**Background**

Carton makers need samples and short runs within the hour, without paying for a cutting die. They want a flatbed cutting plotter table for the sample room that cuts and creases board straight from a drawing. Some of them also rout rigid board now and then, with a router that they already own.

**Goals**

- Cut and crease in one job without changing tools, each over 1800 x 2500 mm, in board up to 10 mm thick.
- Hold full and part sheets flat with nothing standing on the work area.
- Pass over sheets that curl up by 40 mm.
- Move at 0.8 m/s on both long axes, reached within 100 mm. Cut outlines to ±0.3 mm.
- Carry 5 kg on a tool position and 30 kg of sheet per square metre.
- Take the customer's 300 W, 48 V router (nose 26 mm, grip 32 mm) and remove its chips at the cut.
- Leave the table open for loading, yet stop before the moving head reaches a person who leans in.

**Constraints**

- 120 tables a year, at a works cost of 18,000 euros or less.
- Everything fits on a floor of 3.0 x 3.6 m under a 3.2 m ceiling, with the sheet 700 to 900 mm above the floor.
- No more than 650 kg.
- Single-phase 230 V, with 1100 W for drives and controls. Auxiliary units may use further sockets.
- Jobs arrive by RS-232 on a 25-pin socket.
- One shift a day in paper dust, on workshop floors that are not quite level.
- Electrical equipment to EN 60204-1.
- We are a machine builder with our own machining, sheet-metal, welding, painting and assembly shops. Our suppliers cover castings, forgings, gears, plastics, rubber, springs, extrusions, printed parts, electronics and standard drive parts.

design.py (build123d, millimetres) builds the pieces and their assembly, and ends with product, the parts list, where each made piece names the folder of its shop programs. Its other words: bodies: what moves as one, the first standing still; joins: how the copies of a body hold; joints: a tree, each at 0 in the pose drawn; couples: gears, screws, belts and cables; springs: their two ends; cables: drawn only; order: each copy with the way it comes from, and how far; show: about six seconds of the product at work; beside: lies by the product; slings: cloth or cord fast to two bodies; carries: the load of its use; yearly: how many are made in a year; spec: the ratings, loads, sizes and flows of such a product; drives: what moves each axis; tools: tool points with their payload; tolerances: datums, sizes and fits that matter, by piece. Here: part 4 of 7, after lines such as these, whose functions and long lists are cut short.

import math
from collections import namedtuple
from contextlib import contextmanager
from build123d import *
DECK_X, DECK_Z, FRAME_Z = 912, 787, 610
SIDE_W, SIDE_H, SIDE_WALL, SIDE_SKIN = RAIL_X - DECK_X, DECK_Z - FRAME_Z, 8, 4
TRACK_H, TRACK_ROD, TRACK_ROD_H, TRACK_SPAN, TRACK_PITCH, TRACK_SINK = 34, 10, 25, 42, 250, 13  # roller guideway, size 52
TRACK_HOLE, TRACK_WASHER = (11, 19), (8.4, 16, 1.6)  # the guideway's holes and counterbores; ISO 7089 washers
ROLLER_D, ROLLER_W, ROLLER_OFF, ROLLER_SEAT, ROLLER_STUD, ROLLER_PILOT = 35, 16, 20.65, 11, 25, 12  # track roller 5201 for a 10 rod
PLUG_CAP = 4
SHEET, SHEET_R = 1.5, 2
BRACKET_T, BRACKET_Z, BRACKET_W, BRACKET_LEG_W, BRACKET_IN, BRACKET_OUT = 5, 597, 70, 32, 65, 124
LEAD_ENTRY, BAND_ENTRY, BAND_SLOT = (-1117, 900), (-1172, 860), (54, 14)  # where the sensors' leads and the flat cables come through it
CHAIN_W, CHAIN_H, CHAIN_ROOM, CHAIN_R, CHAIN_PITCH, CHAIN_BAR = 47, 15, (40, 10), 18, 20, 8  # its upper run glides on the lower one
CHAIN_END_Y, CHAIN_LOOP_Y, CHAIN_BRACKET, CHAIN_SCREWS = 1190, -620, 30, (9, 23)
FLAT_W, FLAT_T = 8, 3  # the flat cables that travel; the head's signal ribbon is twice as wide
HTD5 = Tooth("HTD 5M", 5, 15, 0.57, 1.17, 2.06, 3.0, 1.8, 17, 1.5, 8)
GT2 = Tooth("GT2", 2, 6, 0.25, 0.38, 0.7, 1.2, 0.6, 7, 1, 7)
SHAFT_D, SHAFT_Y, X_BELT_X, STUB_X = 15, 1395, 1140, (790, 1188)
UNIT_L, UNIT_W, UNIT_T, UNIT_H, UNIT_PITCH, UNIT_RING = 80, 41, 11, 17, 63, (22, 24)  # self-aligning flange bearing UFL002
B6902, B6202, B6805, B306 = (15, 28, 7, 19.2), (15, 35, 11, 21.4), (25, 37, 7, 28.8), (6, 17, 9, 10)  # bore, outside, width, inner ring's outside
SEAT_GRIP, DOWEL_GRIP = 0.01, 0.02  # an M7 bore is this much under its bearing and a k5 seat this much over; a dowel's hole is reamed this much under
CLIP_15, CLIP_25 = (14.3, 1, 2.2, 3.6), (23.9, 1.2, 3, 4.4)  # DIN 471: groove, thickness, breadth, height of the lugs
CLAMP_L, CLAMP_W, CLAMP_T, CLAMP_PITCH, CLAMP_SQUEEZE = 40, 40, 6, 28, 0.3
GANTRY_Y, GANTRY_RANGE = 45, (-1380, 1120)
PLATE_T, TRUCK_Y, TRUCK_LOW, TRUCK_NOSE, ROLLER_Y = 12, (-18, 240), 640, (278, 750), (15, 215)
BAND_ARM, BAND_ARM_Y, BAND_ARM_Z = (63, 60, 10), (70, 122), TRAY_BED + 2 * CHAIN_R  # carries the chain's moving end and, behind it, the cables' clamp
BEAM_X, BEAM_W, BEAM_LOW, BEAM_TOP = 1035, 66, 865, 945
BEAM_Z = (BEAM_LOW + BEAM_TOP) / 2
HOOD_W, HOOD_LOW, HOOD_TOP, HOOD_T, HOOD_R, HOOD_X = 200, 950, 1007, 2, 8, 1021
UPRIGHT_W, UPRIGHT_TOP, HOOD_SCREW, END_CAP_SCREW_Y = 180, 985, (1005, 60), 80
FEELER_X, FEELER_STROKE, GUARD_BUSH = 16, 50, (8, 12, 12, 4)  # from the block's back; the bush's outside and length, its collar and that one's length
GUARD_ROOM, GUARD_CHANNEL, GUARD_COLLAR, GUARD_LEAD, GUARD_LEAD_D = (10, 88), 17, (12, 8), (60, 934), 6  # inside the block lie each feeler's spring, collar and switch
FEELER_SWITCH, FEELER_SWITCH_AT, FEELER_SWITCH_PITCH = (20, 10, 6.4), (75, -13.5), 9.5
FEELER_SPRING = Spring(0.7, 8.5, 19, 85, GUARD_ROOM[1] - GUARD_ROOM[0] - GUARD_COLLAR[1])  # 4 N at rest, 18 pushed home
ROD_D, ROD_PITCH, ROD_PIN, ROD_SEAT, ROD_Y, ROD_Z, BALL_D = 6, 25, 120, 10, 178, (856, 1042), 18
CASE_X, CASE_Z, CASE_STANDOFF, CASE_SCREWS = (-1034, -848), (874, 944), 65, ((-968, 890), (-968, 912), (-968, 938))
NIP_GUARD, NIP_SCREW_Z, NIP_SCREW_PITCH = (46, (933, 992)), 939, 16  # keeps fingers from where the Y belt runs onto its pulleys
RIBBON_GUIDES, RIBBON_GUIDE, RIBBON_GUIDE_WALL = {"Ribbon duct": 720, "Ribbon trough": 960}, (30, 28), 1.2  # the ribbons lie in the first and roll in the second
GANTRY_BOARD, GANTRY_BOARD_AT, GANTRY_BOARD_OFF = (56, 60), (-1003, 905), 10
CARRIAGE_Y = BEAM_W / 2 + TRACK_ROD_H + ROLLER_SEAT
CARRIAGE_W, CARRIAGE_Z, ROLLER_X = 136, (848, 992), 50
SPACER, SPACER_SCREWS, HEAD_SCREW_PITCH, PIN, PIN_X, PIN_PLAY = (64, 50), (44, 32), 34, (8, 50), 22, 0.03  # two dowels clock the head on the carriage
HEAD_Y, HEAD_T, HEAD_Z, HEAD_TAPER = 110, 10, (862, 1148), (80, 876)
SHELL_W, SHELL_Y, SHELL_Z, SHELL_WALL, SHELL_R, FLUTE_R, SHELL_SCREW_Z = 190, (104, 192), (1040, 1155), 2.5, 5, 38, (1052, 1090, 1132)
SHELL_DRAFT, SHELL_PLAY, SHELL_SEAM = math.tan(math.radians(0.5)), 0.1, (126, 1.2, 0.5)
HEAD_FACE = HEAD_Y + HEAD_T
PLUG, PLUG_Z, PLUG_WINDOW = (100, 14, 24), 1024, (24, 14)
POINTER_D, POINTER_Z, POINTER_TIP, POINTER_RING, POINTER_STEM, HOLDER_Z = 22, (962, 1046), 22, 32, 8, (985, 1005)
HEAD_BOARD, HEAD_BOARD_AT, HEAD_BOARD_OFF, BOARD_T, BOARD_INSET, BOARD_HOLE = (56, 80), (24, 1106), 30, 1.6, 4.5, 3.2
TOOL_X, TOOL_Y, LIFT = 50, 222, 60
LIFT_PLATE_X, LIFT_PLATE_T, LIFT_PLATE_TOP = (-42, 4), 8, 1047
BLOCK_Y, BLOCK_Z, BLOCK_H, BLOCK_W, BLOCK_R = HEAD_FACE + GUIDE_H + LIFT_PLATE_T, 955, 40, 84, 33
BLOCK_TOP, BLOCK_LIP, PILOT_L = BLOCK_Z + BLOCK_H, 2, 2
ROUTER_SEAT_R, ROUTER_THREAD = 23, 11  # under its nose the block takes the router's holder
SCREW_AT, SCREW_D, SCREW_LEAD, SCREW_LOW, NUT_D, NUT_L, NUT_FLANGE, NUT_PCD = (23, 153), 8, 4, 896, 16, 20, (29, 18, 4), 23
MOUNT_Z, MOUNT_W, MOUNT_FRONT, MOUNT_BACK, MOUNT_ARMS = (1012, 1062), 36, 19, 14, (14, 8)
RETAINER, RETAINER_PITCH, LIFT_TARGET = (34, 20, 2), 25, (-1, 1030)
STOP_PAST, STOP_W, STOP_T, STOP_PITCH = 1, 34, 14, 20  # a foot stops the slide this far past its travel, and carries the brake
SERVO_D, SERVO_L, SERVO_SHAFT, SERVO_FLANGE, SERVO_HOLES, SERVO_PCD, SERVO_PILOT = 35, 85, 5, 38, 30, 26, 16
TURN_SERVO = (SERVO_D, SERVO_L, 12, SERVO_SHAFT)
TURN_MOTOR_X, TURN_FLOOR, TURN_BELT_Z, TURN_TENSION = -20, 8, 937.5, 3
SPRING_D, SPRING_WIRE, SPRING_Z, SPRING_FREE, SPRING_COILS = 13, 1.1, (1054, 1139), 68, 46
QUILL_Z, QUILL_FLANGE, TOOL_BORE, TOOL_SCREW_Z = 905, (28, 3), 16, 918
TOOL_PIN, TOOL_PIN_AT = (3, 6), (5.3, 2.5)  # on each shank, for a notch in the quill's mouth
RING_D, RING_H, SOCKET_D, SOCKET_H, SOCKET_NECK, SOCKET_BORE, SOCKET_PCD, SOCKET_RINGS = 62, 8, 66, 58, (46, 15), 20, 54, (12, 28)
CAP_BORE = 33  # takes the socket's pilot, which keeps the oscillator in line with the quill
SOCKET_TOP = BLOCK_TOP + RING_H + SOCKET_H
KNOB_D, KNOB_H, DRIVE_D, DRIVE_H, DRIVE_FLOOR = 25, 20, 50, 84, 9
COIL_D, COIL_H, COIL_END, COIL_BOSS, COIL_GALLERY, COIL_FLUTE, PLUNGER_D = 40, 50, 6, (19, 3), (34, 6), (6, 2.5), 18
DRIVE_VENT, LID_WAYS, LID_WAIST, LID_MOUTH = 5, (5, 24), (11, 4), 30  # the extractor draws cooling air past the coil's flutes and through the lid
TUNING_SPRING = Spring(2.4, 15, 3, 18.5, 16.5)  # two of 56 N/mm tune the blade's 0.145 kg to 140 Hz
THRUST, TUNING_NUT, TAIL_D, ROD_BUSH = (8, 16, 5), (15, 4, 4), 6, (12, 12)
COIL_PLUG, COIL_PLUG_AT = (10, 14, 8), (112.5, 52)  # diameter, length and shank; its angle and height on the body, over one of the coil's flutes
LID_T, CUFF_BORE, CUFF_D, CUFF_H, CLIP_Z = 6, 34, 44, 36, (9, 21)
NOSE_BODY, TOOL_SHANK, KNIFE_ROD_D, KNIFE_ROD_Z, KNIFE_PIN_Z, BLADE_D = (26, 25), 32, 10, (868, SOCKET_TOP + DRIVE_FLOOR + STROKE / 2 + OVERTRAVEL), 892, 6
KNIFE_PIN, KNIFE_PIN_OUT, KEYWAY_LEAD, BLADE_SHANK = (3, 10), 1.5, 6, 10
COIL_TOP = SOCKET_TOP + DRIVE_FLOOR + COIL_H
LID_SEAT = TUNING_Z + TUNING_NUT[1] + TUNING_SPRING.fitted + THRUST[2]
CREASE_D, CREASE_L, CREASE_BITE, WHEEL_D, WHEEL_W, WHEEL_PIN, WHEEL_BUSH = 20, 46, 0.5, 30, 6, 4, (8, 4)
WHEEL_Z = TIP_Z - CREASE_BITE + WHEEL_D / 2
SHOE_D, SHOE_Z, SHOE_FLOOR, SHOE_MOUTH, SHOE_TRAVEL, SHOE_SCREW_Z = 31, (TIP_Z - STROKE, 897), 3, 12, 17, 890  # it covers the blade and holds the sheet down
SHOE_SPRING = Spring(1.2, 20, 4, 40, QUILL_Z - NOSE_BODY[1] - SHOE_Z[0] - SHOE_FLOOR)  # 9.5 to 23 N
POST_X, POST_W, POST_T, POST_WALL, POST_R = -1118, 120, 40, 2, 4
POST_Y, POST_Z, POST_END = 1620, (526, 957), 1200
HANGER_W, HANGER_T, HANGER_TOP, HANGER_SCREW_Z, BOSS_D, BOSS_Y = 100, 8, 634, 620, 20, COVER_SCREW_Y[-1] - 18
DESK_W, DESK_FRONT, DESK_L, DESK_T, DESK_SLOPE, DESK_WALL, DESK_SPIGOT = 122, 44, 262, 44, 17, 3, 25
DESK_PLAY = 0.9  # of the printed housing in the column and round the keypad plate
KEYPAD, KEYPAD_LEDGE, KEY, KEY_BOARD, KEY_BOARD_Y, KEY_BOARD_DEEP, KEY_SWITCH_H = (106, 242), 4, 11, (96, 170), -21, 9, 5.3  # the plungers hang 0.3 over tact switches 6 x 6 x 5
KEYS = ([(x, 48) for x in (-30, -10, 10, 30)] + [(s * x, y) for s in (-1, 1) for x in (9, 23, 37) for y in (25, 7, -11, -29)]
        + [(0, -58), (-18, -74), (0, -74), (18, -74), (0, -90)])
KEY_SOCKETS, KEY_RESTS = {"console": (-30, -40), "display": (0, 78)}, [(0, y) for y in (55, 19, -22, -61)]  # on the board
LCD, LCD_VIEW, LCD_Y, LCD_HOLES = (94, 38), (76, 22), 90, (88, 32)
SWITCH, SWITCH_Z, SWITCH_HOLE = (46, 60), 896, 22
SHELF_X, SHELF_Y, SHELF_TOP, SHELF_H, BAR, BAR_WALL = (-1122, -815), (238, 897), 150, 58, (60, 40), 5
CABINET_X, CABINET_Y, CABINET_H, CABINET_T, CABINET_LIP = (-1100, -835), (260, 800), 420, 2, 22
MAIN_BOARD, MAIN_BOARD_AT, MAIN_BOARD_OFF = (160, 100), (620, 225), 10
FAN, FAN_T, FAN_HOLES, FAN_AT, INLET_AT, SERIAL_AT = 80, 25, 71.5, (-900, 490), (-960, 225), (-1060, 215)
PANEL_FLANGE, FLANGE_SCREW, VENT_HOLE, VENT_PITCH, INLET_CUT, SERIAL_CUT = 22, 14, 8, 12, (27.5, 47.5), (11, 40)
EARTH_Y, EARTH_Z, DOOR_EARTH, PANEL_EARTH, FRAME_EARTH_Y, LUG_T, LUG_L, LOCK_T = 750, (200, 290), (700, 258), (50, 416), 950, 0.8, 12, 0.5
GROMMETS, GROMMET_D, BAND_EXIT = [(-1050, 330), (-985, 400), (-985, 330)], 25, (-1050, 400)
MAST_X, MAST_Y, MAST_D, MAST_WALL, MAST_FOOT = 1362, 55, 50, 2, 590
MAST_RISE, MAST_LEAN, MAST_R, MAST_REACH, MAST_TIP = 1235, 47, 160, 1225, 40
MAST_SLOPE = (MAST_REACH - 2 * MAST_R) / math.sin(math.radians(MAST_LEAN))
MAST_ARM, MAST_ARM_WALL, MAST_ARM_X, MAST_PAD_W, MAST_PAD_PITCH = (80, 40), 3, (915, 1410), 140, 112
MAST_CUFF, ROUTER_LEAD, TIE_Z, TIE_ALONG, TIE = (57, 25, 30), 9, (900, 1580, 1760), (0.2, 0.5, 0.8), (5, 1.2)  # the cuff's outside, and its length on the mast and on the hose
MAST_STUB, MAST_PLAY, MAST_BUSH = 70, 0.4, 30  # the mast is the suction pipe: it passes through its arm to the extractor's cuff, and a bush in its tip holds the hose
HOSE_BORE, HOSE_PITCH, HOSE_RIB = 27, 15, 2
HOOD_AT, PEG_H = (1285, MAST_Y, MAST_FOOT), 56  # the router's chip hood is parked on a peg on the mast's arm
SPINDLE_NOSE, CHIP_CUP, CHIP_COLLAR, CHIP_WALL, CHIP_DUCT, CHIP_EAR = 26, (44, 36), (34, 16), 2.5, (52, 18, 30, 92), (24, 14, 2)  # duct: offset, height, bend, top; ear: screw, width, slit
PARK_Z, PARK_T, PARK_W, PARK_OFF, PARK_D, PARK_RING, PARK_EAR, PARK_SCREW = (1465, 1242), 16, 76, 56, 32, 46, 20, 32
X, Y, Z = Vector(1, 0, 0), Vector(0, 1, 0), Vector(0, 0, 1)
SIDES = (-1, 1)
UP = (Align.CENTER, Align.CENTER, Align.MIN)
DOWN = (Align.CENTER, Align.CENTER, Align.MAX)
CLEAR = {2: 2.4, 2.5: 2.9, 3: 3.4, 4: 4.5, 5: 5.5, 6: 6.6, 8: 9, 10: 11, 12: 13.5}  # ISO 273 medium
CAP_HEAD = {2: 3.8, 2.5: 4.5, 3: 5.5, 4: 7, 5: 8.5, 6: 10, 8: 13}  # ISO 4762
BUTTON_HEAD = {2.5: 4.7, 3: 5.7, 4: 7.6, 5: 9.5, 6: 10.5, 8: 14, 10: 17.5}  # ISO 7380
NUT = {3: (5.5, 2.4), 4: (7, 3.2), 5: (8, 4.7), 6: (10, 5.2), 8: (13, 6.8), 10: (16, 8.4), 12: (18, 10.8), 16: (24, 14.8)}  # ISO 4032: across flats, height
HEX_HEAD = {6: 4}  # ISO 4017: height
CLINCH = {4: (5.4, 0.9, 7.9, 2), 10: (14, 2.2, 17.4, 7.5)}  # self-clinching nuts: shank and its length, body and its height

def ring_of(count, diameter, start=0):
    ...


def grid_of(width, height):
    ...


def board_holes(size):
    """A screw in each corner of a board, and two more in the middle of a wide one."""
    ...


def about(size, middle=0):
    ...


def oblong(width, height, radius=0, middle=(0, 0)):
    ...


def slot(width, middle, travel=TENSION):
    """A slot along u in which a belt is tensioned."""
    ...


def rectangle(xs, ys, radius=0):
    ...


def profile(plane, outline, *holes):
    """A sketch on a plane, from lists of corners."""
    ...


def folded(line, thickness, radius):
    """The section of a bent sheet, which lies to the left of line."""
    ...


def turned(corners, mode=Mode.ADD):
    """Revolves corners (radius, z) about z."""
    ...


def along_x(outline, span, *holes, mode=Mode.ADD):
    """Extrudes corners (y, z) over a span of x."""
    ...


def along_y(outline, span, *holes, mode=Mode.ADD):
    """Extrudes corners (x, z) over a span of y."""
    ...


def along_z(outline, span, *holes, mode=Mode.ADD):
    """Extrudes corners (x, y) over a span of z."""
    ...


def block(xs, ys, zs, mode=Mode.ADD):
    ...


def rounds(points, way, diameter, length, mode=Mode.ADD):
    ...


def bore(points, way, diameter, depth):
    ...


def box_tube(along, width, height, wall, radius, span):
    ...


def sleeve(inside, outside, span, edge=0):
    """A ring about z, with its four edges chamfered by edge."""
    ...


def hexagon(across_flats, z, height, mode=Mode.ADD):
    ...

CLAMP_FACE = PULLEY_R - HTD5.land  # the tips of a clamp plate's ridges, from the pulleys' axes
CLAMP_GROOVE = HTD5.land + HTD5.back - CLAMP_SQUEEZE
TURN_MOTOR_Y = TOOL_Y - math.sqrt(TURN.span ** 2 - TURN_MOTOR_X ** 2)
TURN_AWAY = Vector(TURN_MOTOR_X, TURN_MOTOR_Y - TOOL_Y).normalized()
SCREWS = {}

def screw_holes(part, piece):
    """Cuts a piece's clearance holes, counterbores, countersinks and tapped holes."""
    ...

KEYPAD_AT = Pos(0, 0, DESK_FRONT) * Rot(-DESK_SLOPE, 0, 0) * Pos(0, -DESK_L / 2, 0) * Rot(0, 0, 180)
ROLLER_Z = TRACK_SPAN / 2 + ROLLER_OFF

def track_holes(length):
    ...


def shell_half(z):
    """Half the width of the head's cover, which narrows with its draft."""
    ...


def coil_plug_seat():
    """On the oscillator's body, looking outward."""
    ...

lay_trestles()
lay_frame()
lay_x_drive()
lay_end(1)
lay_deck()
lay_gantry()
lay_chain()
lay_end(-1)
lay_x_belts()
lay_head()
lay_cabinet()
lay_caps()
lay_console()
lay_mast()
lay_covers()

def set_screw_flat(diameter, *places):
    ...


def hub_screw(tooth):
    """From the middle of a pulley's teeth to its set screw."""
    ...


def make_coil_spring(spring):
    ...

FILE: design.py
def make_guard_spring():
    return make_coil_spring(FEELER_SPRING)


def make_beam_cover():
    height, half = HOOD_TOP - HOOD_LOW, HOOD_W / 2
    with BuildPart() as part:
        along_x(folded([(half, 0), (half, height), (-half, height), (-half, 0)], HOOD_T, HOOD_R - HOOD_T), about(2 * HOOD_X))
        screw_holes(part, "Beam cover")
    return part.part


def make_beam_end_cap():
    height, half, end, seat = HOOD_TOP - HOOD_LOW, HOOD_W / 2, BEAM_X + PLATE_T - HOOD_X, UPRIGHT_TOP - HOOD_LOW
    ridge, roof, tongue = end - (height - seat) + 2, height - 3, HOOD_SCREW[0] - HOOD_X
    with BuildPart() as part:
        along_x([(-half, 0), (half, 0), (half, height, HOOD_R), (-half, height, HOOD_R)], (0, end))
        along_y([(ridge, height), (end, seat + 2), (end, height)], (-half, half), mode=Mode.SUBTRACT)
        inside = [(0, 0), (end, 0), (end, seat), (end - PLATE_T, seat), (end - PLATE_T, roof - (end - PLATE_T - ridge) - 1), (ridge - 1, roof), (0, roof)]
        along_y(inside, about(UPRIGHT_W + 0.6), mode=Mode.SUBTRACT)
        for s in SIDES:  # tongues under the beam cover
            block((tongue - 7, ridge), about(14, s * HOOD_SCREW[1]), (height - HOOD_T - 8, height - HOOD_T))
        screw_holes(part, "Beam end cap")
    return part.part


def make_motor_case():
    with BuildPart() as part:
        along_z(folded([(CASE_X[0] - CASE_X[1], 0), (0, 0), (0, CASE_STANDOFF + SHEET - 0.5)], SHEET, SHEET_R), (0, CASE_Z[1] - CASE_Z[0]))
        screw_holes(part, "Motor case")
    return part.part


# ---------------------------------------------------------------- pieces: carriage and head
def make_carriage_plate():
    with BuildPart() as part:
        along_y(rectangle(about(CARRIAGE_W), [z - BEAM_Z for z in CARRIAGE_Z], 8), (0, PLATE_T))
        bore([(x, 0, z) for x, z in grid_of(2 * ROLLER_X, 2 * ROLLER_Z)], Y, ROLLER_PILOT, PLATE_T)
        bore([(s * PIN_X, 0, 0) for s in SIDES], Y, PIN[0] + PIN_PLAY, PLATE_T)
        screw_holes(part, "Carriage plate")
    return part.part


def make_head_spacer():
    depth = HEAD_Y - CARRIAGE_Y - PLATE_T
    with BuildPart() as part:
        along_y(oblong(*SPACER, 4), (0, depth))
        bore([(s * PIN_X, 0, 0) for s in SIDES], Y, PIN[0] - DOWEL_GRIP, depth)
        screw_holes(part, "Head spacer")
    return part.part


def make_nip_guard():
    with BuildPart() as part:
        along_y(rectangle(about(NIP_GUARD[0]), [z - NIP_SCREW_Z for z in NIP_GUARD[1]], 4), (0, SHEET))
        screw_holes(part, "Nip guard")
    return part.part


def make_y_belt_arm():
    with BuildPart() as part:
        block(about(CLAMP_L), (0, CARRIAGE_Y - CLAMP_FACE), about(CLAMP_W))
        block(about(CLAMP_L), (0, CLAMP_GROOVE), about(HTD5.width + 1), Mode.SUBTRACT)
        screw_holes(part, "Y belt arm")
    return part.part


def make_head_plate():
    side = [(x, z - BEAM_Z, r) for x, z, r in ((HEAD_TAPER[0], HEAD_Z[0], 8), *[(shell_half(z) - SHELL_WALL - SHELL_PLAY, z, r) for z, r in ((HEAD_TAPER[1], 8), (HEAD_Z[1], 3))])]
    with BuildPart() as part:
        along_y(side + [(-x, z, r) for x, z, r in side[::-1]], (0, HEAD_T), oblong(*PLUG_WINDOW, 5, (3, PLUG_Z - BEAM_Z)))
        bore([(s * PIN_X, 0, 0) for s in SIDES], Y, PIN[0] + PIN_PLAY, HEAD_T)
        screw_holes(part, "Head plate")
    return part.part


def shell_form(inset):
    """The cover's outside, or its inside a wall further in; it draws along +z."""
    depth, height = SHELL_Y[1] - SHELL_Y[0], SHELL_Z[1] - SHELL_Z[0] - inset
    with BuildPart(mode=Mode.PRIVATE) as form:
        for z in (0, height):
            step = inset + z * SHELL_DRAFT
            with BuildSketch(Plane.XY.offset(z)) as level:
                with Locations((0, depth / 2)):
                    Rectangle(SHELL_W - 2 * step, depth - 2 * step)
                with Locations(*[(s * TOOL_X, TOOL_Y - SHELL_Y[0]) for s in SIDES]):
                    Circle(FLUTE_R + step, mode=Mode.SUBTRACT)
                fillet(level.vertices(), SHELL_R - inset)
        loft(ruled=True)
        fillet(form.faces().sort_by(Axis.Z)[-1].edges(), SHELL_R - 1.5 - inset)
    return form.part


def shell_moulding():
    """The cover before it is drilled; a V groove, the seam, runs up its sides and over its top."""
    (y, width, depth), height = SHELL_SEAM, SHELL_Z[1] - SHELL_Z[0]
    sections = []
    for k, inset in ((-1, -depth), (0, depth), (1, -depth)):
        side = [(shell_half(SHELL_Z[0] - 1) - inset, -1, 0), (shell_half(SHELL_Z[1]) - inset, height - inset, SHELL_R - 1.5 - inset)]
        sections.append(profile(Plane.XZ.offset(SHELL_Y[0] - y - k * width), side + [(-x, z, r) for x, z, r in side[::-1]]))
    with BuildPart(mode=Mode.PRIVATE) as seam:
        block(about(2 * SHELL_W), about(2 * width, y - SHELL_Y[0]), (-1, 2 * height))
        loft(sections, ruled=True, mode=Mode.SUBTRACT)
    with BuildPart(mode=Mode.PRIVATE) as moulding:
        add(shell_form(0))
        add([shell_form(SHELL_WALL), seam.part], mode=Mode.SUBTRACT)
    return moulding.part


def make_head_cover():
    with BuildPart() as part:
        add(shell_moulding())
        screw_holes(part, "Head cover")
    return part.part


def make_lift_plate():
    with BuildPart() as part:
        along_y(rectangle(LIFT_PLATE_X, (0, LIFT_PLATE_TOP - BLOCK_Z), 2), (-LIFT_PLATE_T, 0))
        screw_holes(part, "Lift plate")
    return part.part


def turn_slot(width, along=0, across=0):
    """A slot in the spindle block in which the turn motor is drawn away from the quill."""
    middle = Vector(TURN_MOTOR_X, TURN_MOTOR_Y - TOOL_Y)
    corners = [(middle + TURN_AWAY * u + Z.cross(TURN_AWAY) * v, r) for u, v, r in slot(width, (along, across), TURN_TENSION)]
    return [(p.X, p.Y, r) for p, r in corners]


def turn_screw_slots():
    return [turn_slot(CLEAR[3], *at) for at in ring_of(3, SERVO_PCD)]


def router_seat():
    """What is cut from under the block's nose: the router's holder stands on two shoulders, round the quill."""
    with BuildSketch(mode=Mode.PRIVATE) as seat:
        with Locations((0, 1)):
            Rectangle(2 * BLOCK_W, BLOCK_W, align=(Align.CENTER, Align.MIN))
        Circle(ROUTER_SEAT_R, mode=Mode.SUBTRACT)
        fillet(seat.vertices().filter_by(lambda v: 0 < abs(v.X) < BLOCK_R), 2.5)
    return seat.face()


def make_spindle_block():
    back, half, nut = BLOCK_Y - TOOL_Y, BLOCK_W / 2, (SCREW_AT[0], SCREW_AT[1] - TOOL_Y)
    side = [(half, back, 2), (half, -BLOCK_R - 8, 6), (BLOCK_R, -BLOCK_R + 6, 12), (BLOCK_R, BLOCK_R, BLOCK_R)]
    with BuildPart() as part:
        along_z(side + [(-x, y, r) for x, y, r in side[::-1]], (0, BLOCK_H), turn_slot(TURN_SERVO[2] + 0.1), *turn_screw_slots())
        bore([(0, 0, 0)], Z, B6805[1] - 2, BLOCK_H)  # the circlip needs 34.2 while it is spread
        bore([(0, 0, BLOCK_LIP)], Z, B6805[1] - SEAT_GRIP, BLOCK_H)
        along_z(turn_slot(SERVO_D + 1), (TURN_FLOOR, BLOCK_H), mode=Mode.SUBTRACT)
        bore([(*nut, BLOCK_H - NUT_L - 1)], Z, NUT_D, BLOCK_H)
        bore([(*nut, 0)], Z, SCREW_D + 2, BLOCK_H)
        extrude(router_seat(), PARK_T, dir=Z, mode=Mode.SUBTRACT)
        screw_holes(part, "Spindle block")
    return part.part


def make_lift_stop():
    back, half = HEAD_FACE - SCREW_AT[1], STOP_W / 2
    with BuildPart() as part:
        along_z([(-half, back), (half, back), (half, half, half), (-half, half, half)], (0, STOP_T))
        bore([(0, 0, 0)], Z, SERVO_SHAFT + 1, STOP_T)
        screw_holes(part, "Lift stop")
    return part.part


def make_bearing_spacer():
    with BuildPart() as part:
        sleeve(B6805[1] - 4, B6805[1] - 0.1, (0, BLOCK_H - BLOCK_LIP - PILOT_L - 2 * B6805[2]), 0.3)
    return part.part


def make_lift_mount():
    height, back = MOUNT_Z[1] - MOUNT_Z[0], HEAD_FACE - SCREW_AT[1]
    with BuildPart() as part:
        block(about(MOUNT_W), (back, MOUNT_FRONT), (0, height))
        along_x(rectangle((back + MOUNT_BACK, 2 * MOUNT_FRONT), (MOUNT_ARMS[0], height - MOUNT_ARMS[1]), 5.5), about(MOUNT_W), mode=Mode.SUBTRACT)
        bore([(0, 0, 0)], Z, B306[1] - 3, MOUNT_ARMS[0])
        bore([(0, 0, 0)], Z, B306[1] - SEAT_GRIP, B306[2])
        bore([(0, 0, height)], -Z, SERVO_PILOT, MOUNT_ARMS[1])
        screw_holes(part, "Lift mount")
    return part.part


def make_bearing_retainer():
    with BuildPart() as part:
        along_z(oblong(*RETAINER[:2], 3), (0, RETAINER[2]))
        bore([(0, 0, 0)], Z, B306[1] - 3, RETAINER[2])
        screw_holes(part, "Bearing retainer")
    return part.part


def quill_seat():
    return BLOCK_Z + BLOCK_LIP - QUILL_Z, BLOCK_TOP - PILOT_L - QUILL_Z


def quill_notch():
    """It takes the tool's pin, so that a tool goes in one way only."""
    half, end = TOOL_PIN[0] / 2 + 0.05, TOOL_PIN_AT[1] + TOOL_PIN[0] / 2 + 0.5
    return [(-half, -TOOL_BORE), (half, -TOOL_BORE), (half, end, half), (-half, end, half)]


def make_quill():
    r, seat, bore_r, (low, top) = B6805[0] / 2, (B6805[0] + SEAT_GRIP) / 2, TOOL_BORE / 2, quill_seat()
    groove, flange = low - CLIP_25[1] - 0.1, QUILL_FLANGE[0] / 2  # DIN 471
    with BuildPart() as part:
        turned([(bore_r, 0, -0.5), (r, 0, -0.5), (r, groove), (CLIP_25[0] / 2, groove), (CLIP_25[0] / 2, low), (seat, low), (seat, top), (flange, top),
                (flange, top + QUILL_FLANGE[1], -0.5), (bore_r, top + QUILL_FLANGE[1], -0.5)])
        set_screw_flat(B6805[0], TURN_BELT_Z + hub_screw(GT2) - QUILL_Z)
        along_x(quill_notch(), (0, r), mode=Mode.SUBTRACT)
        screw_holes(part, "Quill")
    return part.part


def make_bearing_cap():
    way, pilot, r = CAP_BORE / 2, B6805[1] / 2 - 0.02, RING_D / 2
    with BuildPart() as part:
        turned([(way, -PILOT_L), (pilot, -PILOT_L, -0.3), (pilot, 0), (r, 0, -0.5), (r, RING_H, -0.5), (way, RING_H, -0.5)])
        screw_holes(part, "Bearing cap")
    return part.part


def make_tool_socket():
    r, neck, shoulder = SOCKET_D / 2, SOCKET_NECK[0] / 2, SOCKET_H - SOCKET_NECK[1]
    corners = [(SOCKET_BORE / 2, -PILOT_L, -0.5), (CAP_BORE / 2 - 0.02, -PILOT_L, -0.3), (CAP_BORE / 2 - 0.02, 0), (r, 0, -1)]
    for z in SOCKET_RINGS:
        corners += [(r, z), (r - 1.5, z), (r - 1.5, z + 3), (r, z + 3)]
    with BuildPart() as part:
        turned(corners + [(r, shoulder, -1.5), (neck, shoulder), (neck, SOCKET_H, -1.5), (SOCKET_BORE / 2, SOCKET_H, -0.5)])
        screw_holes(part, "Tool socket")
    return part.part


def make_socket_knob():
    spigot, low = SOCKET_BORE / 2 - 0.02, 1 - SOCKET_NECK[1]
    with BuildPart() as part:
        turned([(0, low), (spigot, low, -1), (spigot, 0), (KNOB_D / 2, 0), (KNOB_D / 2, KNOB_H, 2), (0, KNOB_H)])
    return part.part


def make_oscillator_body():
    spigot, low, way = SOCKET_BORE / 2 - 0.02, 1 - SOCKET_NECK[1], ROD_BUSH[0] / 2
    with BuildPart() as part:
        turned([(way, low), (spigot, low, -1), (spigot, 0), (DRIVE_D / 2, 0, -2), (DRIVE_D / 2, DRIVE_H, -0.5), (COIL_D / 2, DRIVE_H, -0.5), (COIL_D / 2, DRIVE_FLOOR), (way, DRIVE_FLOOR)])
        for x, y in ring_of(3, COIL_GALLERY[0]):
            bore([(x, y, DRIVE_FLOOR + COIL_GALLERY[1] / 2)], Vector(x, y).normalized(), DRIVE_VENT, DRIVE_D)
        seat = Plane(coil_plug_seat())
        bore([seat.origin], -seat.z_dir, COIL_PLUG[2], DRIVE_D / 2)
        screw_holes(part, "Oscillator body")
    return part.part


def make_oscillator_lid():
    spigot, top = COIL_D / 2 - 0.02, LID_T + CUFF_H - 6
    low, seat = [z - SOCKET_TOP - DRIVE_H for z in (COIL_TOP, LID_SEAT)]
    with BuildPart() as part:
        turned([(0, low), (spigot, low, -1), (spigot, 0.3), (DRIVE_D / 2, 0.3, -0.5), (DRIVE_D / 2, LID_T, -1.5), (CUFF_BORE / 2, LID_T), (CUFF_BORE / 2, top, -1), (0, top)])
        bore([(0, 0, low)], Z, THRUST[1] + 0.1, seat - low)
        bore([(0, 0, seat)], Z, *LID_WAIST)
        bore([(0, 0, seat + LID_WAIST[1])], Z, LID_MOUTH, top)
        bore([(x, y, low) for x, y in ring_of(4, LID_WAYS[1], 45)], Z, LID_WAYS[0], top - low)
    return part.part


def make_tuning_spring():
    return make_coil_spring(TUNING_SPRING)


def make_tuning_nut():
    diameter, height, _ = TUNING_NUT
    with BuildPart() as part:
        turned([(0, 0), (diameter / 2, 0, -0.3), (diameter / 2, height, -0.3), (0, height)])
        bore([(x, y, 0) for x, y in ring_of(2, 8)], Z, 1.5, height)  # for a pin spanner
        screw_holes(part, "Tuning nut")
    return part.part


def tool_shank(bore_d, body_d, body_l):
    """The shank that every tool has, with the flat for the quill's set screw and the hole for its pin."""
    r = TOOL_BORE / 2 - 0.015
    turned([(bore_d / 2, -body_l), (body_d / 2, -body_l, -1.5), (body_d / 2, 0, -0.5), (r, 0), (r, TOOL_SHANK, -1), (bore_d / 2, TOOL_SHANK)])
    set_screw_flat(TOOL_BORE, TOOL_SCREW_Z - QUILL_Z)
    bore([(TOOL_BORE / 4, 0, TOOL_PIN_AT[1])], X, TOOL_PIN[0] - DOWEL_GRIP, TOOL_BORE)


def knife_keyway():
    """Its width, and how far it reaches from the axis."""
    return KNIFE_PIN[0] + 0.05, KNIFE_ROD_D / 2 + KNIFE_PIN_OUT + 0.2


def keyway_lead():
    """The V at the top of the keyway."""
    wide = KEYWAY_LEAD + KNIFE_PIN[0]
    return [(-wide, TOOL_SHANK + KNIFE_PIN[0]), (0, TOOL_SHANK - KEYWAY_LEAD, knife_keyway()[0] / 2), (wide, TOOL_SHANK + KNIFE_PIN[0])]


def make_knife_nose():
    width, reach = knife_keyway()
    with BuildPart() as part:
        tool_shank(KNIFE_ROD_D, *NOSE_BODY)
        block((-reach, 0), about(width), (-NOSE_BODY[1], TOOL_SHANK), Mode.SUBTRACT)
        along_x(keyway_lead(), (-TOOL_BORE, -1), mode=Mode.SUBTRACT)
        screw_holes(part, "Knife nose")
    return part.part


def shoe_slot():
    """The head of a screw in the nose runs in it, and stops the shoe at both ends."""
    width = CAP_HEAD[3] + 0.1
    return oblong(width, SHOE_TRAVEL + CAP_HEAD[3], width / 2, (0, SHOE_SCREW_Z - SHOE_TRAVEL / 2 - SHOE_Z[0]))


def make_glide_shoe():
    way, height = NOSE_BODY[0] / 2 + 0.1, SHOE_Z[1] - SHOE_Z[0]
    with BuildPart() as part:
        turned([(SHOE_MOUTH / 2, 0), (SHOE_D / 2, 0, SHOE_FLOOR), (SHOE_D / 2, height, -0.5), (way, height, -0.5), (way, SHOE_FLOOR), (SHOE_MOUTH / 2, SHOE_FLOOR)])
        along_x(shoe_slot(), (0, SHOE_D), mode=Mode.SUBTRACT)
    return part.part


def make_shoe_spring():
    return make_coil_spring(SHOE_SPRING)


def make_knife_rod():
    r, length = KNIFE_ROD_D / 2 - 0.03, KNIFE_ROD_Z[1] - KNIFE_ROD_Z[0]
    with BuildPart() as part:
        turned([(0, 0), (r, 0, -0.5), (r, length, -0.5), (0, length)])
        bore([(0, 0, 0)], Z, BLADE_D, BLADE_SHANK)
        bore([(-KNIFE_ROD_D, 0, KNIFE_PIN_Z - KNIFE_ROD_Z[0])], X, KNIFE_PIN[0] - DOWEL_GRIP, 2 * KNIFE_ROD_D)
        screw_holes(part, "Knife rod")
    return part.part


def make_creasing_fork():
    axle = WHEEL_Z - QUILL_Z
    with BuildPart() as part:
        tool_shank(0, CREASE_D, CREASE_L)
        along_x(rectangle(about(WHEEL_W + 0.2), (-2 * CREASE_L, axle + WHEEL_D / 2 + 3.5), WHEEL_W / 2 + 0.1), about(2 * CREASE_D), mode=Mode.SUBTRACT)
        bore([(0, -CREASE_D, axle)], Y, WHEEL_PIN - DOWEL_GRIP, 2 * CREASE_D)
    return part.part


def make_creasing_wheel():
    r, half, hole = WHEEL_D / 2, WHEEL_W / 2, WHEEL_BUSH[0] / 2
    with BuildPart() as part:
        turned([(hole, -half), (r - 3, -half), (r, -0.5, 0.5), (r, 0.5, 0.5), (r - 3, half), (hole, half)])
    return part.part


def make_pointer_holder():
    height = HOLDER_Z[1] - HOLDER_Z[0]
    with BuildPart() as part:
        with BuildSketch() as plan:
            Circle(POINTER_RING / 2)
            Rectangle(POINTER_STEM, TOOL_Y - HEAD_FACE, align=(Align.CENTER, Align.MAX))
            fillet(plan.vertices().filter_by(lambda v: -POINTER_RING < v.Y < -1), 6)
            Circle(POINTER_D / 2, mode=Mode.SUBTRACT)
        extrude(amount=height)
        screw_holes(part, "Pointer holder")
    return part.part


def make_lift_spring():
    with BuildPart() as part:
        sleeve(SPRING_D - 2 * SPRING_WIRE, SPRING_D, (0, SPRING_Z[1] - SPRING_Z[0]))
    return part.part

def make_board(size):
    with BuildPart() as part:
        along_z(oblong(*size, 2), (0, BOARD_T))
        bore([(x, y, 0) for x, y in board_holes(size)], Z, BOARD_HOLE, BOARD_T)
    return part.part


def make_head_board():
    return make_board(HEAD_BOARD)


def make_gantry_board():
    return make_board(GANTRY_BOARD)


def make_controller_board():
    return make_board(MAIN_BOARD)


def make_keypad_board():
    return make_board(KEY_BOARD)


# ---------------------------------------------------------------- pieces: cabinet
def make_cabinet_shelf():
    width, length, t = SHELF_X[1] - SHELF_X[0], SHELF_Y[1] - SHELF_Y[0], CABINET_T
    with BuildPart() as part:
        along_y(folded([(width, -SHELF_H), (width, 0), (0, 0), (0, -SHELF_H)], t, t), (2 * t, length))
        along_x(folded([(4 * t, 0), (0, 0), (0, -SHELF_H)], t, t), (2 * t + 1, width - 2 * t - 1))
        screw_holes(part, "Cabinet shelf")
    return part.part


def make_cabinet_chassis():
    width, t = CABINET_X[1] - CABINET_X[0], CABINET_T
    line = [(0, CABINET_LIP), (0, 0), (width, 0), (width, CABINET_H), (0, CABINET_H), (0, CABINET_H - CABINET_LIP)]
    with BuildPart() as part:
        along_y(folded(line, t, t), (0, CABINET_Y[1] - CABINET_Y[0]))
        bore([(width / 2 + i * VENT_PITCH, 50 + j * VENT_PITCH, CABINET_H) for i in range(-5, 6) for j in range(4)], -Z, VENT_HOLE, t)  # air comes in
        screw_holes(part, "Cabinet chassis")
    return part.part


def end_panel():
    half, t = (CABINET_X[1] - CABINET_X[0]) / 2 - CABINET_T, CABINET_T
    along_z(folded([(half, -PANEL_FLANGE), (half, 0), (-half, 0), (-half, -PANEL_FLANGE)], t, t), about(CABINET_H - 4 * t))


def make_plain_panel():
    with BuildPart() as part:
        end_panel()
        screw_holes(part, "Plain panel")
    return part.part


def make_connector_panel():
    def on_panel(x, z):
        return x - sum(CABINET_X) / 2, z - SHELF_TOP - CABINET_H / 2

    fan = on_panel(*FAN_AT)
    grille = [(0, 0)] + [spot for k in (1, 2, 3) for spot in ring_of(6 * k, 2 * k * (VENT_PITCH - 1))]
    with BuildPart() as part:
        end_panel()
        bore([(fan[0] + u, 0, fan[1] + v) for u, v in grille], -Y, VENT_HOLE, CABINET_T)
        bore([(u, 0, v) for u, v in [on_panel(*at) for at in GROMMETS]], -Y, GROMMET_D, CABINET_T)
        along_y(oblong(*BAND_SLOT, BAND_SLOT[1] / 2, on_panel(*BAND_EXIT)), (-CABINET_T, 0), mode=Mode.SUBTRACT)
        for size, at in ((INLET_CUT, INLET_AT), (SERIAL_CUT, SERIAL_AT)):  # IEC 60320 C14 and D-sub 25 cut-outs
            along_y(oblong(*size, 1, on_panel(*at)), (-CABINET_T, 0), mode=Mode.SUBTRACT)
        screw_holes(part, "Connector panel")
    return part.part


def make_cabinet_door():
    with BuildPart() as part:
        along_x(oblong(CABINET_Y[1] - CABINET_Y[0], CABINET_H, 2), (-SHEET, 0))
        screw_holes(part, "Cabinet door")
    return part.part


# ---------------------------------------------------------------- pieces: console
def mitre(side):
    """Cuts the 45 degree joint between the console's arm and its column."""
    along_x([(-POST_T, POST_T), (POST_T, -POST_T), (side * POST_T, side * POST_T)], about(2 * POST_W), mode=Mode.SUBTRACT)


def make_console_arm():
    with BuildPart() as part:
        box_tube(along_y, POST_W, POST_T, POST_WALL, POST_R, (POST_END - POST_Y + POST_T / 2, POST_T / 2))
        mitre(1)
    return part.part


def make_console_column():
    middle = POST_Z[0] + POST_T / 2
    with BuildPart() as part:
        box_tube(along_z, POST_W, POST_T, POST_WALL, POST_R, (-POST_T / 2, POST_Z[1] - middle))
        mitre(-1)
        bore([(0, 0, SWITCH_Z - middle)], -Y, SWITCH_HOLE + 0.5, POST_T)
        screw_holes(part, "Console column")
    return part.part


def make_console_hanger():
    with BuildPart() as part:
        height = HANGER_TOP - POST_Z[0] - POST_T
        along_y([(-HANGER_W / 2, 0), (HANGER_W / 2, 0), (HANGER_W / 2, height, 8), (-HANGER_W / 2, height, 8)], (0, HANGER_T))
        screw_holes(part, "Console hanger")
    return part.part


def make_console_boss():
    height = BRACKET_Z - POST_Z[0] - POST_T
    with BuildPart() as part:
        turned([(0, 0), (BOSS_D / 2, 0, -0.5), (BOSS_D / 2, height, -0.5), (0, height)])
        screw_holes(part, "Console boss")
    return part.part


def make_console_housing():
    rise, run = math.sin(math.radians(DESK_SLOPE)), math.cos(math.radians(DESK_SLOPE))
    top, neck, w = (-DESK_L * run, DESK_FRONT + DESK_L * rise), -POST_T - 2, DESK_WALL
    chin = (top[0] - DESK_T * rise, top[1] - DESK_T * run)
    deck, middle, seat = Plane(KEYPAD_AT), (0, -POST_T / 2 - 1), KEY_BOARD_DEEP + BOARD_T
    posts = [(x, KEY_BOARD_Y + y) for x, y in board_holes(KEY_BOARD) + KEY_RESTS] + [(x, LCD_Y + y) for x, y in grid_of(*LCD_HOLES)]
    with BuildPart() as part:
        along_x([(0, 0), (0, DESK_FRONT), top, chin, (neck, chin[1] - (neck - chin[0]) * rise / run), (neck, 0)], about(DESK_W))
        fillet([edge for edge in part.edges() if edge.center().Z > 1 and not (edge.length == DESK_W and abs(edge.center().Y - neck) < 1)], POST_R)
        along_z(oblong(POST_W - 2 * POST_WALL - DESK_PLAY, POST_T - 2 * POST_WALL - DESK_PLAY, POST_R, middle), (-DESK_SPIGOT, 0))  # plugs into the column
        extrude(profile(deck.offset(-SHEET - w), oblong(DESK_W - 2 * w, DESK_L - 4 * w, w)), SHEET + 2 * w - DESK_T, mode=Mode.SUBTRACT)
        extrude(profile(deck, oblong(*[v - 2 * KEYPAD_LEDGE for v in KEYPAD], 2)), -SHEET - w, mode=Mode.SUBTRACT)
        extrude(profile(deck, oblong(KEYPAD[0] + DESK_PLAY, KEYPAD[1] + DESK_PLAY, 4 + DESK_PLAY / 2)), -SHEET, mode=Mode.SUBTRACT)
        along_z(oblong(POST_W / 2, POST_T - 14, 6, middle), (-DESK_SPIGOT, DESK_FRONT / 2), mode=Mode.SUBTRACT)
        rounds([deck.from_local_coords((x, y, -seat)) for x, y in posts], -deck.z_dir, 7, DESK_T - seat - w + 1)
        screw_holes(part, "Console housing")
    return part.part


def make_keypad_plate():
    with BuildPart() as part:
        along_z(oblong(*KEYPAD, 4), (0, SHEET), oblong(*LCD_VIEW, 1, (0, LCD_Y)), *[oblong(KEY + 0.6, KEY + 0.6, 2.3, key) for key in KEYS])
    return part.part


def make_key_mat():
    board = SHEET - KEY_BOARD_DEEP
    with BuildPart() as part:
        along_z(oblong(*KEY_BOARD, 3, (0, KEY_BOARD_Y)), (-1, 0))
        for key in KEYS:
            extrude(profile(Plane.XY, oblong(KEY, KEY, 2, key)), SHEET + 1.5, taper=3)
        with Locations(*[(*key, -1) for key in KEYS]):  # plungers over the switches
            Cone(2, 2.5, -board - 1 - KEY_SWITCH_H, align=DOWN)
        for s in SIDES:  # ribs that stand on the board
            along_y([(s * (KEY_BOARD[0] / 2 - x), z) for x, z in ((0.5, -1), (3, -1), (2.7, board), (0.8, board))], about(KEY_BOARD[1] - 30, KEY_BOARD_Y))
    return part.part


# ---------------------------------------------------------------- pieces: mast
def make_mast_arm():
    with BuildPart() as part:
        box_tube(along_x, *MAST_ARM, MAST_ARM_WALL, 2 * MAST_ARM_WALL, [x - MAST_X for x in MAST_ARM_X])
        bore([(0, 0, -MAST_ARM[1])], Z, MAST_D + MAST_PLAY, 2 * MAST_ARM[1])
    return part.part


def make_mast_pad():
    with BuildPart() as part:
        along_z(rectangle((0, SIDE_W - 1), about(MAST_PAD_W), 6), (0, FRAME_Z - MAST_FOOT))
        screw_holes(part, "Mast pad")
    return part.part


def make_mast():
    with BuildPart() as part:
        with BuildLine(Plane.XZ) as path:
            rise = Line((0, -MAST_STUB), (0, MAST_RISE))
            knee = JernArc(rise @ 1, rise % 1, MAST_R, MAST_LEAN)
            boom = Line(knee @ 1, knee @ 1 + (knee % 1) * MAST_SLOPE)
            crook = JernArc(boom @ 1, boom % 1, MAST_R, 180 - MAST_LEAN)
            Line(crook @ 1, crook @ 1 + (crook % 1) * MAST_TIP)
        with BuildSketch(Plane.XY.offset(-MAST_STUB)):
            Circle(MAST_D / 2)
            Circle(MAST_D / 2 - MAST_WALL, mode=Mode.SUBTRACT)
        sweep(path=path.line)
    return part.part


def make_tool_holder():
    half, ring = PARK_W / 2, PARK_RING / 2
    side = [(1, half, 2), (PARK_EAR, half, 2), (PARK_EAR, ring, 5.2), (PARK_OFF + ring, ring, ring)]
    with BuildPart() as part:
        along_z(side + [(x, -y, r) for x, y, r in side[::-1]], (0, PARK_T))
        bore([(0, 0, 0)], Z, MAST_D, PARK_T)
        bore([(PARK_OFF, 0, 0)], Z, PARK_D, PARK_T)
        screw_holes(part, "Tool holder")
    return part.part


def make_holder_strap():
    half, back, ear = PARK_W / 2, MAST_D / 2 + 8, 15
    side = [(-1, half, 2), (-ear, half, 2), (-ear, MAST_D / 2 + 0.5, 3.5), (-back, MAST_D / 2 - 10, 12)]
    with BuildPart() as part:
        along_z(side + [(x, -y, *r) for x, y, *r in side[::-1]], (0, PARK_T))
        bore([(0, 0, 0)], Z, MAST_D, PARK_T)
        screw_holes(part, "Holder strap")
    return part.part


def make_hood_peg():
    with BuildPart() as part:
        turned([(0, 0), (SPINDLE_NOSE / 2, 0, -1), (SPINDLE_NOSE / 2, PEG_H, -1), (0, PEG_H)])
    return part.part


def make_chip_hood():
    """A cup round the router's bit, a slit collar for its nose, and a duct that turns up into a spigot for the hose's cuff."""
    (cup, roof), (collar, height), (offset, level, radius, top), (ear, width, slit) = CHIP_CUP, CHIP_COLLAR, CHIP_DUCT, CHIP_EAR
    with BuildPart() as part:
        with BuildLine(Plane.XZ) as duct:
            FilletPolyline((cup / 4, level), (offset, level), (offset, top), radius=radius)
        turned([(0, 0), (cup / 2, 0), (cup / 2, roof, 2), (collar / 2, roof), (collar / 2, roof + height, -1), (0, roof + height)])
        along_y(rectangle((-ear - height / 2, -collar / 2 + 3), (roof + 2, roof + height), 2), about(width))
        for diameter, mode in ((HOSE_BORE + 2 * CHIP_WALL, Mode.ADD), (HOSE_BORE, Mode.SUBTRACT)):
            with BuildSketch(Plane((cup / 4, 0, level), z_dir=X)):
                Circle(diameter / 2)
            sweep(path=duct.line, mode=mode)
        with Locations((offset, 0, top - CUFF_H + LID_T)):
            Cylinder(CUFF_BORE / 2, CUFF_H - LID_T, align=UP)
            Cylinder(HOSE_BORE / 2, CUFF_H - LID_T, align=UP, mode=Mode.SUBTRACT)
        bore([(0, 0, 0)], Z, cup - 2 * CHIP_WALL, roof - CHIP_WALL)
        bore([(0, 0, 0)], Z, SPINDLE_NOSE, roof + height)
        block((-cup, 0), about(slit), (0, top), Mode.SUBTRACT)
        screw_holes(part, "Chip hood")
    return part.part


# ---------------------------------------------------------------- bought: fasteners
def make_screw(name):
    screw, d, length = SCREWS[name]
    standard, r = screw.split()[0], d / 2
    shank, socket = [(0, -length), (r, -length, -0.12 * min(d, 5))], 0.6 * d
    if standard == "ISO4762":
        top, socket = d, 0.8 * d
        head = [(r, 0), (CAP_HEAD[d] / 2, 0), (CAP_HEAD[d] / 2, top, -0.1 * d)]
    elif standard == "ISO7380":
        top = 0.55 * d
        head = [(r, 0), (BUTTON_HEAD[d] / 2, 0), (BUTTON_HEAD[d] / 2, 0.25 * top, 0), (0.75 * d, 0.75 * top, 0.6 * d), (0.4 * d, top)]
    elif standard == "ISO10642":
        top, head = 0, [(r, -0.62 * d), (1.12 * d, 0)]
    elif standard == "TAPPING":
        top, socket, shank = 0.83 * d, 0.5 * d, [(0, -length), (0.1 * d, -length), (r, 0.8 * d - length)]
        head = [(r, 0), (0.95 * d, 0), (0.95 * d, top, 0.35 * d)]
    else:
        top, socket, head = 0, 0.5 * d, [(r, 0)]
    with BuildPart() as part:
        turned(shank + head + [(0, top)])
        if standard == "ISO4017":
            hexagon(NUT[d][0], 0, HEX_HEAD[d])
        else:
            hexagon(socket, top - 0.4 * d, d, Mode.SUBTRACT)
    return part.part


def make_nut(d):
    across, height = NUT[d]
    with BuildPart() as part:
        hexagon(across, 0, height)
        turned([(d / 2, 0), (across / 2, 0), (across * 0.6, across * 0.06), (across * 0.6, height - across * 0.06), (across / 2, height), (d / 2, height)], Mode.INTERSECT)
    return part.part


def make_nylon_nut(d):
    across, height = NUT[d]
    with BuildPart() as part:
        add(make_nut(d))
        turned([(d / 2, height), (across / 2 - 0.5, height), (across / 2 - 0.5, height + 0.3 * d, 1.5), (d / 2, height + 0.3 * d)])
    return part.part


def make_clinch_nut(d):
    shank, depth, body, height = CLINCH[d]
    with BuildPart() as part:
        turned([(d / 2, -depth), (shank / 2, -depth), (shank / 2, 0), (body / 2, 0), (body / 2, height), (d / 2, height)])
    return part.part


def make_key(width, length):
    with BuildPart() as part:
        along_x(oblong(width, length, width / 2), (0, width))
    return part.part


def make_ring_terminal():
    with BuildPart() as part:
        rounds([(0, 0, 0)], Z, 8.5, LUG_T)
        block((0, LUG_L - 4), about(3.4), (0, LUG_T))
        rounds([(LUG_L - 5, 0, 2.1)], X, 4, 5)
        Hole(2.15)
    return part.part


def make_cable_clamp(clamp):
    with BuildPart() as part:
        along_z(oblong(clamp.length, clamp.width, 2), (0, clamp.height))
        block(about(clamp.gap), about(clamp.width), (0, FLAT_T), Mode.SUBTRACT)
        screw_holes(part, clamp.name)
    return part.part


def make_ribbon_guide(piece):
    length, (width, height), wall = RIBBON_GUIDES[piece], RIBBON_GUIDE, RIBBON_GUIDE_WALL
    with BuildPart() as part:
        block(about(length), about(width), (0, height))
        block(about(length), about(width - 2 * wall), (wall, height), Mode.SUBTRACT)
    return part.part


def make_energy_chain():
    """Two side bands that bend, with a cross bar at each pitch, and an open bracket at each end."""
    floor, runs = (CHAIN_H - CHAIN_ROOM[1]) / 2, ((CHAIN_END_Y, 0), (GANTRY_Y + BAND_ARM_Y[0], 2 * CHAIN_R))

    def band(height):
        (low, low_z), (high, high_z) = [(y + CHAIN_BRACKET, z + CHAIN_H / 2) for y, z in runs]
        outer, inner = [[(low, low_z - off), (CHAIN_LOOP_Y - CHAIN_R - off, low_z - off, CHAIN_R + off), (CHAIN_LOOP_Y - CHAIN_R - off, high_z + off, CHAIN_R + off), (high, high_z + off)]
                        for off in about(height)[::-1]]
        return outer + inner[::-1]

    with BuildPart() as part:
        along_x(band(CHAIN_H), about(CHAIN_W))
        along_x(band(CHAIN_ROOM[1]), about(CHAIN_ROOM[0]), mode=Mode.SUBTRACT)
        for end, z in runs:
            block(about(CHAIN_ROOM[0]), (end, end + CHAIN_BRACKET), (z + floor, z + CHAIN_H), Mode.SUBTRACT)
            with Locations(*[(0, y, z) for y in range(end - CHAIN_PITCH, CHAIN_LOOP_Y + CHAIN_BAR, -CHAIN_PITCH)]):
                Box(CHAIN_ROOM[0], CHAIN_PITCH - CHAIN_BAR, CHAIN_H, align=UP, mode=Mode.SUBTRACT)
        screw_holes(part, "Energy chain")
    return part.part


def make_cable_tie():
    """It lies round the mast and the router's lead, which is on its +x side."""
    (width, t), big, small = TIE, MAST_D / 2, ROUTER_LEAD / 2
    lean = math.asin((big - small) / (big + small))

    def loop(off):
        r = big + off
        apex = r / math.sin(lean)
        return [(apex, 0, small + off), *[(-r, s * (apex + r) * math.tan(lean), r) for s in SIDES]]

    with BuildPart() as part:
        along_z(loop(t), about(width), loop(0))
        block((-big - t / 2, -big - 6), about(7), about(width + 3))
    return part.part


def make_pin(d, length, low=0):
    with BuildPart() as part:
        turned([(0, low), (d / 2, low, -min(0.1 * d, 0.6)), (d / 2, low + length, -min(0.1 * d, 0.6)), (0, low + length)])
    return part.part


def make_ring(inside, outside, span, edge=0):
    with BuildPart() as part:
        sleeve(inside, outside, span, edge)
    return part.part


def make_inner_ring(size):
    return make_ring(size[0], size[3], (0, size[2]))


def make_outer_ring(size):
    """With its shields, which lie a little behind its faces."""
    way, rim, r, width = size[3] / 2 + 0.25, size[1] / 2 - 2.1, size[1] / 2, size[2]
    with BuildPart() as part:
        turned([(way, 0.3), (rim, 0.3), (rim, 0), (r, 0), (r, width), (rim, width), (rim, width - 0.3), (way, width - 0.3)])
    return part.part


def make_circlip(size):
    groove, thickness, breadth, lug = size
    with BuildPart() as part:
        rounds([(0, 0, 0)], Z, groove + 2 * breadth, thickness)
        rounds([(s * (1.5 + lug / 2), -math.sqrt((groove + lug) ** 2 - (3 + lug) ** 2) / 2, 0) for s in SIDES], Z, lug - 0.2, thickness)
        bore([(0, 0, 0)], Z, groove, thickness)
        block(about(3), (0, -groove), (0, thickness), Mode.SUBTRACT)
    return part.part


def make_standoff(piece, d, length, across, thread):
    with BuildPart() as part:
        hexagon(across, 0, length)
        rounds([(0, 0, 0)], -Z, d, thread)
        screw_holes(part, piece)
    return part.part


def make_levelling_foot():
    with BuildPart() as part:
        turned([(0, 0), (40, 0), (40, 8, 2), (14, 22), (0, 22)])
        hexagon(NUT[16][0], 22, 13)
        rounds([(0, 0, 35)], Z, 16, 80)
    return part.part


def make_buffer(size):
    diameter, length, d, thread = size
    with BuildPart() as part:
        turned([(0, -thread), (d / 2, -thread), (d / 2, 0), (diameter / 2, 0), (diameter / 2, length, 1), (0, length)])
    return part.part


def make_tube_plug(width, height, wall, radius, *holes):
    """Its ribs are drawn as they lie once it is knocked in; holes (x, diameter) let cables through."""
    with BuildPart() as part:
        along_z(oblong(width, height, radius), (0, PLUG_CAP))
        box_tube(along_z, width - 2 * wall + 0.06, height - 2 * wall + 0.06, 2, max(radius - wall, 0), (-14, 0))
        for x, diameter in holes:
            bore([(x, 0, 0)], Z, diameter, PLUG_CAP)
    return part.part


def make_grommet():
    r, t = GROMMET_D / 2, CABINET_T
    with BuildPart() as part:
        turned([(r - 3, -t - 2), (r + 1, -t - 2), (r + 1, -t), (r, -t), (r, 0), (r + 3, 0), (r + 3, 3, 1.5), (r - 3, 3, 1.5)])
    return part.part


def make_slot_grommet():
    (length, width), t = BAND_SLOT, CABINET_T
    with BuildPart() as part:
        for lip, span in ((1, (-t - 2, -t)), (0, (-t, 0)), (3, (0, 3))):
            along_z(oblong(length + 2 * lip, width + 2 * lip, width / 2 + lip), span, oblong(length - 6, width - 6, width / 2 - 3))
    return part.part


def make_spring_eye():
    rise = SPRING_Z[0] - LIFT_PLATE_TOP
    with BuildPart() as part:
        rounds([(0, 0, 0)], -Z, 3, 6)
        along_y(rectangle(about(SPRING_D), (0, rise), 1), about(4))
        bore([(0, -2, rise - 3)], Y, 3, 4)
    return part.part


def make_spring_post():
    with BuildPart() as part:
        turned([(0, -6), (1.5, -6), (1.5, 0), (3, 0), (3, 10), (2, 10), (2, 23), (3, 23), (3, 25), (0, 25)])
    return part.part


def make_guard_ball():
    with BuildPart() as part:
        Sphere(BALL_D / 2)
        bore([(0, 0, 0)], -Z, ROD_D - 0.08, BALL_D)
    return part.part


def make_guard_bush():
    (outside, length, collar, height), way = GUARD_BUSH, ROD_D / 2 + 0.025
    with BuildPart() as part:
        turned([(way, -length), (outside / 2 + 0.02, -length, -0.3), (outside / 2 + 0.02, 0), (collar / 2, 0), (collar / 2, height, -0.5), (way, height, -0.3)])
    return part.part


def make_guard_collar():
    with BuildPart() as part:
        sleeve(ROD_D + 0.02, GUARD_COLLAR[0], (0, GUARD_COLLAR[1]), 0.5)
        screw_holes(part, "Guard collar")
    return part.part


def make_feeler_switch():
    (length, height, depth), roller = FEELER_SWITCH, 4
    axle = (GUARD_ROOM[1] - GUARD_COLLAR[1] / 2 - FEELER_SWITCH_AT[0], -FEELER_SWITCH_AT[1] - GUARD_COLLAR[0] / 2 - roller / 2)
    with BuildPart() as part:
        block(about(depth), about(length), about(height))
        block(about(depth / 2), (2 - length / 2, axle[0]), about(1, axle[1] - 0.5))
        rounds([(-depth / 4, *axle)], X, roller, depth / 2)
        screw_holes(part, "Feeler switch")
    return part.part


# ---------------------------------------------------------------- bought: guides and drive parts
def make_track(length):
    with BuildPart() as part:
        block(about(length), about(TRACK_SPAN), (0, TRACK_H))
        rounds([(-length / 2, s * TRACK_SPAN / 2, TRACK_ROD_H) for s in SIDES], X, TRACK_ROD, length)
        with Locations(*[(x, 0, TRACK_H) for x in track_holes(length)]):
            CounterBoreHole(TRACK_HOLE[0] / 2, TRACK_HOLE[1] / 2, TRACK_SINK, TRACK_H)
    return part.part


def make_track_roller(eccentric, grooved=True):
    (low, top), r = about(ROLLER_W, -ROLLER_SEAT), ROLLER_D / 2 if grooved else ROLLER_OFF - TRACK_ROD / 2 - 0.02
    with BuildPart() as part:
        turned([(0, low), (r, low, -0.5), (r, top, -0.5), (8, top), (8, 0), (ROLLER_PILOT / 2 - 0.01, 0),
                (ROLLER_PILOT / 2 - 0.01, PLATE_T - 1, -0.4), (5, PLATE_T - 1), (5, ROLLER_STUD, -0.6), (0, ROLLER_STUD)])
        if grooved:
            with Locations((0, 0, -ROLLER_SEAT)):
                Torus(ROLLER_OFF, TRACK_ROD / 2 + 0.02, mode=Mode.SUBTRACT)
        if eccentric:
            hexagon(19, top + 0.5, -top - 0.5)
    return part.part


def make_flange_bearing():
    big, small = UNIT_W / 2, (UNIT_L - UNIT_PITCH) / 2
    lean = math.asin((big - small) / (UNIT_PITCH / 2))
    half = [(big / math.sin(lean), 0, small), (0, big / math.cos(lean), big)]
    with BuildPart() as part:
        along_z(half + [(-x, -y, r) for x, y, r in half], (0, UNIT_T))
        rounds([(0, 0, 0)], Z, UNIT_W - 3, UNIT_H)
        bore([(0, 0, 0)], Z, UNIT_RING[0] + 0.1, UNIT_H)
        screw_holes(part, "Flange bearing")
    return part.part


def make_flange_bearing_ring():
    with BuildPart() as part:
        sleeve(SHAFT_D + 0.02, UNIT_RING[0], (2, UNIT_RING[1]), 0.3)
        screw_holes(part, "Flange bearing ring")
    return part.part


def make_belt(drive):
    tooth, (r1, r2) = drive.tooth, drive.radii
    wraps = (drive.run, drive.run + r2 * (math.pi - 2 * drive.lean), 2 * drive.run + r2 * (math.pi - 2 * drive.lean), drive.teeth * tooth.pitch)
    form = [(-tooth.root / 2, 0), (-tooth.tip / 2, tooth.depth), (tooth.tip / 2, tooth.depth), (tooth.root / 2, 0)]
    teeth = Wire.make_polygon([drive.point((k + 0.5) * tooth.pitch + s, -tooth.land - h) for k in range(drive.teeth) for s, h in form])
    with BuildPart() as part:
        with BuildLine(mode=Mode.PRIVATE) as back:
            for start, middle, end in ((0, wraps[0], wraps[1]), (wraps[1], wraps[2], wraps[3])):
                Line(drive.point(start, tooth.back), drive.point(middle, tooth.back))
                ThreePointArc(*[drive.point(s, tooth.back) for s in (middle, (middle + end) / 2, end)])
        add(Solid.extrude(Face(back.wire(), [teeth]).moved(Pos(0, 0, -tooth.width / 2)), Z * tooth.width))
    return part.part


def toothed_rim(tooth, count, phase, low):
    """A pulley's teeth between two flanges."""
    r = count * tooth.pitch / (2 * math.pi)
    form = [(-tooth.root / 2 - 0.1, 0), (-tooth.tip / 2 - 0.1, tooth.depth + 0.1), (tooth.tip / 2 + 0.1, tooth.depth + 0.1), (tooth.root / 2 + 0.1, 0)]
    turns = [(math.radians(phase) + (k * tooth.pitch + s) / r, r - tooth.land - h) for k in range(count) for s, h in form]
    along_z([(radius * math.cos(t), radius * math.sin(t)) for t, radius in turns], (low + tooth.flange, low + tooth.flange + tooth.face))
    rounds([(0, 0, low), (0, 0, low + tooth.flange + tooth.face)], Z, round(2 * r + tooth.pitch), tooth.flange)
